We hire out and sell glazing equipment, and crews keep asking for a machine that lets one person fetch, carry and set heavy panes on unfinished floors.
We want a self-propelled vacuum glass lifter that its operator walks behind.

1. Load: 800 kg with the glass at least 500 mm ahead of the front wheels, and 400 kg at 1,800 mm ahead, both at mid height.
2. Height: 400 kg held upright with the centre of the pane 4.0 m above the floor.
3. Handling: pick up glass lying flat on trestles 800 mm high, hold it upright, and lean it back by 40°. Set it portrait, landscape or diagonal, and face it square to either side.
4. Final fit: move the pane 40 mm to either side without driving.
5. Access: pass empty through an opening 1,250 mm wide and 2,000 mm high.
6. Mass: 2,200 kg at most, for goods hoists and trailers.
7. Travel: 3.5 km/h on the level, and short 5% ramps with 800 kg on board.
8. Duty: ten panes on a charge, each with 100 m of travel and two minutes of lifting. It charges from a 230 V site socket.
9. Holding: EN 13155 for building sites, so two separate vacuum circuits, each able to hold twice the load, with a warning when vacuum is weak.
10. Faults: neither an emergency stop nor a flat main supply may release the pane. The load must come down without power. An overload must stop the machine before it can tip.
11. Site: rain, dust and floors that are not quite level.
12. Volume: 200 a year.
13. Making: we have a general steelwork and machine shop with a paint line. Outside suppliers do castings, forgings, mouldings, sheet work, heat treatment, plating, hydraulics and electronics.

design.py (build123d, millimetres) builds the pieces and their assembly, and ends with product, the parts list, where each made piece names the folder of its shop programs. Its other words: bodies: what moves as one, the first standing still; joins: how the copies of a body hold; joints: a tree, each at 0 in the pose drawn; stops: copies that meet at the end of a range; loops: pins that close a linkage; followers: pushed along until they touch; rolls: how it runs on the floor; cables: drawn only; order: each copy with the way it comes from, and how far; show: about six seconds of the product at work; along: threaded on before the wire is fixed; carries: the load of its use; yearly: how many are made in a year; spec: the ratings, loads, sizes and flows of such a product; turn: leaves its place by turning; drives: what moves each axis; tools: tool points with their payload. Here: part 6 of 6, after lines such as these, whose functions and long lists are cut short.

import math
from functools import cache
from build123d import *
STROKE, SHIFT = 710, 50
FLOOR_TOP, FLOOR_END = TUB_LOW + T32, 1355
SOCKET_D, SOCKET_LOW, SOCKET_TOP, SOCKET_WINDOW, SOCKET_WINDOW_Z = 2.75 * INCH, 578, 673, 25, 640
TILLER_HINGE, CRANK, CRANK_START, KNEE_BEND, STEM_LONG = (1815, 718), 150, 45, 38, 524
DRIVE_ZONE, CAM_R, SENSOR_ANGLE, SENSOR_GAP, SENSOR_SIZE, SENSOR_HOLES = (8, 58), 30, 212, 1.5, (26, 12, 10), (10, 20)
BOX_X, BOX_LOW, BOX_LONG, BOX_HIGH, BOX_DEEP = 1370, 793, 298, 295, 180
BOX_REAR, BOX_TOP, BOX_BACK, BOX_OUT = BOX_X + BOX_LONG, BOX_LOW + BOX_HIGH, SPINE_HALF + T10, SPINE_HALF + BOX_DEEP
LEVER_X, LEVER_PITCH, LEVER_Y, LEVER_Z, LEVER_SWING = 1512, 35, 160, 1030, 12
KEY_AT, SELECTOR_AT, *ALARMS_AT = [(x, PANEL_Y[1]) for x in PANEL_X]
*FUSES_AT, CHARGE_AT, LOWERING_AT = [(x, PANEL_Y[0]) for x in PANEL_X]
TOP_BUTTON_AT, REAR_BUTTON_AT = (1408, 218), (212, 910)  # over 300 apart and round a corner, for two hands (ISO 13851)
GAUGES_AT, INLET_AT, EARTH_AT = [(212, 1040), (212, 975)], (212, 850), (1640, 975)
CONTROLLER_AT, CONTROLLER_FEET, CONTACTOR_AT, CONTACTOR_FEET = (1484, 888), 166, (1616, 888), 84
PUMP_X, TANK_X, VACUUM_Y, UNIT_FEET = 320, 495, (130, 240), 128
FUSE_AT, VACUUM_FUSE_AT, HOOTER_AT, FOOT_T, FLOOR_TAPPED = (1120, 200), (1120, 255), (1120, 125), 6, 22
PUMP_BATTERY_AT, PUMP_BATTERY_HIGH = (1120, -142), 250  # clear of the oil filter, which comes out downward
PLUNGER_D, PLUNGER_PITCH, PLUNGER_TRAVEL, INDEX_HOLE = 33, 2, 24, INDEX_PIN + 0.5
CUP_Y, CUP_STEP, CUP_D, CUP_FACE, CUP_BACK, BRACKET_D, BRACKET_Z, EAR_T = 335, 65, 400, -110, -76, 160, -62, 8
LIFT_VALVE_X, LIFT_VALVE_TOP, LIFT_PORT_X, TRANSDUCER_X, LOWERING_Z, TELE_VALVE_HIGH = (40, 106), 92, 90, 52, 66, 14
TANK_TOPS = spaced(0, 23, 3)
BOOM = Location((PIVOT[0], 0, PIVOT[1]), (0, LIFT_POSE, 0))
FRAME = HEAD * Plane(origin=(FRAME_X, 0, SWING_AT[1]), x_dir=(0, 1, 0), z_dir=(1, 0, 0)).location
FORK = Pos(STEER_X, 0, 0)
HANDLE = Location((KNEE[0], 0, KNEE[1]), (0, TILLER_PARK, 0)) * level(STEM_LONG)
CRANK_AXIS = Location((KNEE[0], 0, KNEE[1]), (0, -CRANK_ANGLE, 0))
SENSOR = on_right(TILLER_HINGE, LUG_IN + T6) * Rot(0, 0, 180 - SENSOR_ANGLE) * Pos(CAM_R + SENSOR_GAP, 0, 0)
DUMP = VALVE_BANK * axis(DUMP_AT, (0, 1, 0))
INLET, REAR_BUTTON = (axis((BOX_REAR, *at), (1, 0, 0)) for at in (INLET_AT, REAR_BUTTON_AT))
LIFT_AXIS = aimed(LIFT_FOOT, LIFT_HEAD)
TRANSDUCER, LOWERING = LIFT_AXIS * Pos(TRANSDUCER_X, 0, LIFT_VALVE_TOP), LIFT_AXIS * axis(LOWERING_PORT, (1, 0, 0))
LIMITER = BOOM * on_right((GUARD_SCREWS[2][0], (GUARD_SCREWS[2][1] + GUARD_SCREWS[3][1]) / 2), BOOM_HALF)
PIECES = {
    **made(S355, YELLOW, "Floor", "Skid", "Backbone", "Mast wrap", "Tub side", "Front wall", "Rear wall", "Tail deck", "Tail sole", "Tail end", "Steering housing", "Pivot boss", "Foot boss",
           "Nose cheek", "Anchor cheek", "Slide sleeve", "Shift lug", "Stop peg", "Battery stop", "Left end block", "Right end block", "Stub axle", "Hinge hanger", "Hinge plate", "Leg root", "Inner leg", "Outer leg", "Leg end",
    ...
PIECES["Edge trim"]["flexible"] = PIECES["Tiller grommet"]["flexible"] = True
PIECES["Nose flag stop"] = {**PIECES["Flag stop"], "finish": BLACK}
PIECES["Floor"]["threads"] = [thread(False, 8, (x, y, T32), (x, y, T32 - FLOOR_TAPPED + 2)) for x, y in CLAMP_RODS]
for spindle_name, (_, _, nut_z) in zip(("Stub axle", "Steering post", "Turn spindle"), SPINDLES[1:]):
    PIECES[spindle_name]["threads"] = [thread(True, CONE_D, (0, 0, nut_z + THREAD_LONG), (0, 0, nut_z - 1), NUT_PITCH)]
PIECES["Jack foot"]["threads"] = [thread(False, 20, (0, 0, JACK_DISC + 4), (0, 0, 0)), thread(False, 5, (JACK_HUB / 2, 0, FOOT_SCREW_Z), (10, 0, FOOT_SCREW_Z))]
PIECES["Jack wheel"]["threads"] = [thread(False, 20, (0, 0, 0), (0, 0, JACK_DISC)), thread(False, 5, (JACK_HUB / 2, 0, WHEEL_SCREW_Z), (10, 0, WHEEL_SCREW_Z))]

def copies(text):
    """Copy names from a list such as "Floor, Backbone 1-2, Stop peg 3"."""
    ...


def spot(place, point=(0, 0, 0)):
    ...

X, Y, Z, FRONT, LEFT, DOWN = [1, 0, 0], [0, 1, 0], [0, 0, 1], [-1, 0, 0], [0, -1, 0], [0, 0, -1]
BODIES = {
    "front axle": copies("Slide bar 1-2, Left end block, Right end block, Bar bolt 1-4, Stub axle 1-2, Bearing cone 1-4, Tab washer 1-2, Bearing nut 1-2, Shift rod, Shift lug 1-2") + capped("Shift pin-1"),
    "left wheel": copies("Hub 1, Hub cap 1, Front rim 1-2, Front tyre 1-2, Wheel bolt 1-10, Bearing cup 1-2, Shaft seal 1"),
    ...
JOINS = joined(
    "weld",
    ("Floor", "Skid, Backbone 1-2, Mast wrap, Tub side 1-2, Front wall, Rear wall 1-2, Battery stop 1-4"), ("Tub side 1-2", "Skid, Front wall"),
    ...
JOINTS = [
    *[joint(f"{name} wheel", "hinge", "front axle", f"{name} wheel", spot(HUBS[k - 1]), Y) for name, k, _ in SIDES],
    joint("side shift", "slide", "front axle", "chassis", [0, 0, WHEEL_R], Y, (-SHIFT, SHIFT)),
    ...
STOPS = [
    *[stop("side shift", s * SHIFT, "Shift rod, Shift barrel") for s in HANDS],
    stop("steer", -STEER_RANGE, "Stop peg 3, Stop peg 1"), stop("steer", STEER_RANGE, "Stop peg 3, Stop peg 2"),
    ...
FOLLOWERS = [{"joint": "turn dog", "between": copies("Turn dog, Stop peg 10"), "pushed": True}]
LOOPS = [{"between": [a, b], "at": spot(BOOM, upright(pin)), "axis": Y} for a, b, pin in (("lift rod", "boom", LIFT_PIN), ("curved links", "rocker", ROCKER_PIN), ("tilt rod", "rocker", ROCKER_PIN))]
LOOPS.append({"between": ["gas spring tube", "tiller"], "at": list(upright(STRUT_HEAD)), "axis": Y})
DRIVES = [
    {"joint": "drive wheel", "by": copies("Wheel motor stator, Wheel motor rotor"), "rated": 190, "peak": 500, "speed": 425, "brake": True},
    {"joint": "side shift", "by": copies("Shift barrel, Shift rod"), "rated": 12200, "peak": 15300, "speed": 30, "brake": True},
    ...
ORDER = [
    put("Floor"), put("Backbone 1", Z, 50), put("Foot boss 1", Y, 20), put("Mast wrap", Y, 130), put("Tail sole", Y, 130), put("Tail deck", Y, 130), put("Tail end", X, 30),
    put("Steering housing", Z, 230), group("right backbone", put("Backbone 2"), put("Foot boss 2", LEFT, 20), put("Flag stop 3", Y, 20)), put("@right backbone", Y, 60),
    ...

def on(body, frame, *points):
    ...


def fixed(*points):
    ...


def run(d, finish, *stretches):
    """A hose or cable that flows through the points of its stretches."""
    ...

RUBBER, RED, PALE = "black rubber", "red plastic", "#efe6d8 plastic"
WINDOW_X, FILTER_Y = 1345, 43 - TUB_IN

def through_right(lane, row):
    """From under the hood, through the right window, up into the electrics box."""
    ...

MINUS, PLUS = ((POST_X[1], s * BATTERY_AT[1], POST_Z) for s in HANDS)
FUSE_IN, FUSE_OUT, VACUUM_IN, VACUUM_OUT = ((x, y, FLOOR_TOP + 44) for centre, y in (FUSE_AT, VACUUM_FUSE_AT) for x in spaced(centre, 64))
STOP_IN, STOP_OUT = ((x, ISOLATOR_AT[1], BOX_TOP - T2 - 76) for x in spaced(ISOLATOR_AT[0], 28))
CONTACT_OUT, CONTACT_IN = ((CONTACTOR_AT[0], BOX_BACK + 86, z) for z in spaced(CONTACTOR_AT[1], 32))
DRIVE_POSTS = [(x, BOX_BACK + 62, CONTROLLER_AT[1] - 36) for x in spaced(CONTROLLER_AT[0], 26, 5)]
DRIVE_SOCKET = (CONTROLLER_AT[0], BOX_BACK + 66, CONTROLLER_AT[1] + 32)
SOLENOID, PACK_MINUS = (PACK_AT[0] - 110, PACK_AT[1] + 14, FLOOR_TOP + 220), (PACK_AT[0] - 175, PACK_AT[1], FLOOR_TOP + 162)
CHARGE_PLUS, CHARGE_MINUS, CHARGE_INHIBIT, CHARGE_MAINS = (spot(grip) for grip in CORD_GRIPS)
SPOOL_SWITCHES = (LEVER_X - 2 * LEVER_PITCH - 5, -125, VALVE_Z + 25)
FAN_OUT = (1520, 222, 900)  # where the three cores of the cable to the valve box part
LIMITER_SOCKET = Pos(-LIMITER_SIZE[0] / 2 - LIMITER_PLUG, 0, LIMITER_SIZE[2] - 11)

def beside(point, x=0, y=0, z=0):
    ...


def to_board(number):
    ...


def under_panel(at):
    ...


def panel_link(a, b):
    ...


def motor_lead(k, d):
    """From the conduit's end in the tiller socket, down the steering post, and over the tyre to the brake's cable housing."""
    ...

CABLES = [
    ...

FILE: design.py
    run(12, RED, fixed(SOLENOID, beside(SOLENOID, 20, 30, 60), (600, 90, 500), (1000, 105, 520), *through_right(4, 0), (1570, 205, 850), CONTACT_OUT)),
    run(12, RUBBER, fixed(MINUS, beside(MINUS, -10, 50, 40), (950, 0, 470), (1020, 120, 500), *through_right(3, 0), beside(DRIVE_POSTS[3], -6, 30, -10), DRIVE_POSTS[3])),
    run(12, RUBBER, fixed(PACK_MINUS, beside(PACK_MINUS, 4, 20, 80), (400, -115, 460), (850, -150, 450), MINUS)),
    run(20, RUBBER, fixed(DRIVE_POSTS[1], beside(DRIVE_POSTS[1], 4, 6, -30), (1480, 150, 770), (1540, 150, 690)),
        on("fork", FORK, (-170, 95, 620), (-125, 20, 605), (-70, 0, SOCKET_WINDOW_Z - 8), (-SOCKET_D / 2, 0, SOCKET_WINDOW_Z))),
    *[motor_lead(k, d) for k, d in enumerate((7, 7, 7, 6))],

    run(8, RUBBER, fixed(DRIVE_SOCKET, beside(DRIVE_SOCKET, 15, 35, -15), (1545, 180, 840), (1560, 165, 760), (1620, 110, 665)), on("fork", FORK, (-90, 30, 665), (-35, 0, 725)),
        on("tiller", CRANK_AXIS, (-CRANK / 2 - 45, 0, 52), (-CRANK / 2 - 5, 0, 40), (-CRANK / 2 + 4, 0, 18), (-CRANK / 2 + 32, 0, 8), (-8, 0, 10)), on("tiller", HANDLE, (0, 0, -460), (0, 0, 0))),
    run(4, RUBBER, fixed(DRIVE_SOCKET, beside(DRIVE_SOCKET, 20, 35, -12), (1552, 186, 840), (1568, 170, 760), (1628, 114, 660)),
        on("fork", SENSOR, (SENSOR_SIZE[0] + 70, 10, 20), (SENSOR_SIZE[0] + 15, 0, 5), (SENSOR_SIZE[0], 0, 5))),
    run(5, RUBBER, fixed((HOOTER_AT[0], HOOTER_AT[1] + 18, FLOOR_TOP + 65), (1130, 155, 300), (1150, 146, 520), *through_right(2, 0), beside(DRIVE_SOCKET, -5, 45, -30), DRIVE_SOCKET)),
    run(5, RED, fixed(STOP_OUT, beside(STOP_OUT, 25, 0, -22), *reversed(under_panel(FUSES_AT[0])))),
    *[run(5, RED, panel_link(a, b)) for a, b in ((FUSES_AT[0], KEY_AT), (KEY_AT, CHARGE_AT), (KEY_AT, ALARMS_AT[1]), (KEY_AT, SELECTOR_AT), (SELECTOR_AT, TOP_BUTTON_AT))],
    run(5, RUBBER, fixed(DRIVE_POSTS[3], beside(DRIVE_POSTS[3], 8, 22, 26), (1585, 185, 935), *reversed(under_panel(CHARGE_AT)))),
    run(5, RUBBER, fixed(DRIVE_POSTS[3], beside(DRIVE_POSTS[3], -6, 45, 20), FAN_OUT)),
    run(5, RUBBER, fixed(*under_panel(ALARMS_AT[1]), (1575, 222, 965), FAN_OUT)),
    run(7, RUBBER, fixed(*under_panel(KEY_AT), FAN_OUT, (1570, 190, BOX_LOW), (1600, 140, 740), (1640, 60, 722), (1640, -60, 722), (1575, -195, 745), (1540, -202, BOX_LOW), (1450, -206, 850),
                         (1392, -200, 900), (1390, -140, 965), SPOOL_SWITCHES)),
    run(5, RUBBER, fixed(SPOOL_SWITCHES, beside(SPOOL_SWITCHES, -25, 0, 8), beside(spot(DUMP, (0, 0, 60)), 0, 18, 22), spot(DUMP, (0, 0, 60)))),
    run(6, RUBBER, on("lift barrel", TRANSDUCER, (0, 0, 50), (20, 0, 90), (130, -26, 110)),
        fixed((990, -50, 520), (1180, -185, 600), (WINDOW_X, -195, 682), (1400, -192, 720), (1420, -192, BOX_LOW), (1392, -180, 890), (1392, -132, 960), SPOOL_SWITCHES)),
    run(5, RED, fixed(*under_panel(KEY_AT), beside(DRIVE_SOCKET, y=35, z=20), DRIVE_SOCKET)),
    run(6, RUBBER, fixed(DRIVE_SOCKET, beside(DRIVE_SOCKET, 30, 22, 4), (1560, 150, 915), (CONTACTOR_AT[0] - 27, BOX_BACK + 50, CONTACTOR_AT[1]))),
    run(6, RUBBER, fixed(SPOOL_SWITCHES, (1392, -148, 970), (1388, -195, 900), (1412, -200, BOX_LOW), (1395, -205, 725), (WINDOW_X, -205, 700), (1100, -200, 600), (500, -240, 490),
                         beside(SOLENOID, 10, -34, 50), beside(SOLENOID, y=-28))),
    run(6, RUBBER, on("boom", LIMITER * LIMITER_SOCKET, (0, 0, 0), (-50, 0, 2)), on("boom", BOOM, (20, 158, 165)),
        fixed((1728, 158, 1290), (1716, 160, 1130), (1730, 186, 990), (1715, 188, 770), (1680, 140, 735), (1630, 60, 728), (1630, -60, 728), (1570, -190, 750), (1552, -204, BOX_LOW), (1450, -213, 850),
              (1390, -207, 900), (1388, -140, 962), SPOOL_SWITCHES)),
    run(6, RUBBER, on("lift barrel", LOWERING, (0, 0, 50)), on("lift barrel", LIFT_AXIS, (240, 4, LOWERING_Z), (340, 48, 52)),
        fixed((1125, 112, 615), *through_right(3, 3), (1470, 196, 880), (1590, 190, 965), *reversed(under_panel(LOWERING_AT)))),
    run(6, RED, fixed(FUSE_IN, beside(FUSE_IN, 0, 6, 25), beside(VACUUM_IN, 0, -6, 25), VACUUM_IN)),
    run(6, RED, fixed(VACUUM_OUT, beside(VACUUM_OUT, 4, -8, 70), (1180, 200, 390), *through_right(4, 1), (1490, 185, 900), *reversed(under_panel(FUSES_AT[1])))),
    run(5, RED, fixed(*under_panel(FUSES_AT[1]), *to_board(1))),
    run(7, RUBBER, fixed((*PUMP_BATTERY_AT, FLOOR_TOP + PUMP_BATTERY_HIGH + 14), (1100, -135, 465), (1030, -100, 490), (960, 0, 480), (1040, 105, 500), *through_right(2, 3), (1480, 190, 880), *to_board(1))),
    run(5, RUBBER, fixed(DRIVE_POSTS[3], beside(DRIVE_POSTS[3], 20, 40, 20), *to_board(1))),
    *[run(6, RUBBER, fixed((PUMP_X - 40, y, FLOOR_TOP + 76), (PUMP_X - 30, y - 10, 420), (520, y - 30, 520), *through_right(k, 2), (1480, 190, 880), *to_board(2 + k))) for k, y in enumerate(VACUUM_Y)],
    *[run(6, RUBBER, fixed(*under_panel(SELECTOR_AT), *to_board(number))) for number in (4, 5)],
    *[run(5, RUBBER, fixed((TANK_X + x, y, FLOOR_TOP + 292), (TANK_X + x + 18, y, 495), (700, y - 25, 540), *through_right(lane + k, row), (1475, 190, 880), *to_board(numbers[k])))
      for x, lane, row, numbers in zip((TANK_TOPS[0], TANK_TOPS[1], TANK_TOPS[1], TANK_TOPS[2]), (2, 0, 0, 2), (2, 0, 1, 1), ((6, 7), (8, 8), (9, 9), (12, 12))) for k, y in enumerate(VACUUM_Y)],
    run(5, RUBBER, fixed(*under_panel(ALARMS_AT[0]), *to_board(10))),
    run(5, RED, fixed(*under_panel(TOP_BUTTON_AT), (1480, 228, 960), spot(REAR_BUTTON, (0, 0, -75)), spot(REAR_BUTTON, (0, 0, -40)))),
    run(5, RED, fixed(spot(REAR_BUTTON, (0, 0, -40)), spot(REAR_BUTTON, (0, 0, -75)), *to_board(11))),
    run(8, RUBBER, fixed(spot(INLET, (0, 0, -24)), spot(INLET, (0, 0, -60)), (1556, 212, 832), (1535, 207, BOX_LOW), (1515, 215, 750), (1440, 255, 685), (WINDOW_X, 262, 668), (1270, 265, 560),
                         beside(CHARGE_MAINS, 50, 0, 10), beside(CHARGE_MAINS, 18), CHARGE_MAINS)),
    run(4, "#7ab317 plastic", fixed(spot(INLET, (0, 0, -24)), spot(INLET, (0, 0, -45)), (1630, 195, 930), (EARTH_AT[0], 130, EARTH_AT[1] - 12), (EARTH_AT[0], BOX_BACK + 2, EARTH_AT[1] - 6))),
    run(6, RED, fixed(CHARGE_PLUS, beside(CHARGE_PLUS, z=20), (995, 250, 555), (972, 205, 470), beside(PLUS, z=30), PLUS)),
    run(6, RUBBER, fixed(CHARGE_MINUS, beside(CHARGE_MINUS, z=20), (1020, 225, 570), (940, 130, 510), (925, 0, 480), beside(MINUS, -10, 10, 40), MINUS)),
    run(5, RUBBER, fixed(CHARGE_INHIBIT, beside(CHARGE_INHIBIT, z=20), (1125, 235, 595), *through_right(4, 2), beside(DRIVE_SOCKET, -12, 45, -30), DRIVE_SOCKET)),
]

product = {
    "name": "Self-propelled vacuum glass lifter, 800 kg",
    "yearly": 200,
    "pieces": PIECES,
    "bodies": BODIES,
    "joins": JOINS,
    "joints": JOINTS,
    "stops": STOPS,
    "loops": LOOPS,
    "followers": FOLLOWERS,
    "rolls": {"along": FRONT, "wheels": [["left wheel", "Front tyre-1"], ["right wheel", "Front tyre-4"], ["drive wheel", "Rear tyre-1"]]},
    "drives": DRIVES,
    # 800 kg with the boom drawn in; 550 kg half out, 400 kg fully out
    "tools": [{"on": "Centre plate-1", "at": spot(FRAME, (0, 0, CUP_FACE)), "payload_kg": 800}],
    "cables": CABLES,
    "order": ORDER,
    "show": [
        {"move": {"tiller": 35, "roll": 400, "first telescope": 300, "second telescope": 300, "lever 2": LEVER_SWING}, "seconds": 1.2},
        {"move": {"lift": -16, "tilt": 14, "lever 2": 0, "lever 3": -LEVER_SWING}, "seconds": 1},
        {"move": {"lift": 22, "tilt": 66, "lever 1": LEVER_SWING, "lever 3": LEVER_SWING}, "seconds": 1.6},
        {"move": {"turn lock": PLUNGER_TRAVEL, "swing lock": PLUNGER_TRAVEL, "lever 1": 0, "lever 3": 0}, "seconds": 0.2},
        {"move": {"turn": 90, "swing": 45, "steer": 40}, "seconds": 1.1},
        {"move": {"swing": 0, "steer": 0}, "seconds": 0.7},
        {"move": {"turn lock": 0, "swing lock": 0}, "seconds": 0.2},
        {"move": {"first telescope": STROKE, "second telescope": STROKE, "side shift": 40, "lever 2": LEVER_SWING, "lever 4": LEVER_SWING}, "seconds": 1.2},
    ],
    # At the alarm's -72 kPa a cup holds 4.17 kN along dry glass. An upright pane of 800 kg is held 4.2 times by eight cups, 3.7 times with one leaking cup shut off by its flow valve,
    # and 2.1 times by one circuit, to be set down at once. On a building site EN 13155 asks 2 of each circuit. A wet pane, which has no rating yet, is also strapped to the frame.
    # The pane hangs on the vacuum under the pads, which the brackets carry
    "carries": [{"on": copies("Cup bracket 1-8"), "newtons": 7850}],
    "spec": {"size": [None, None, 1760], "grams": 1970000, "volts": 24, "watts": 3500},
}
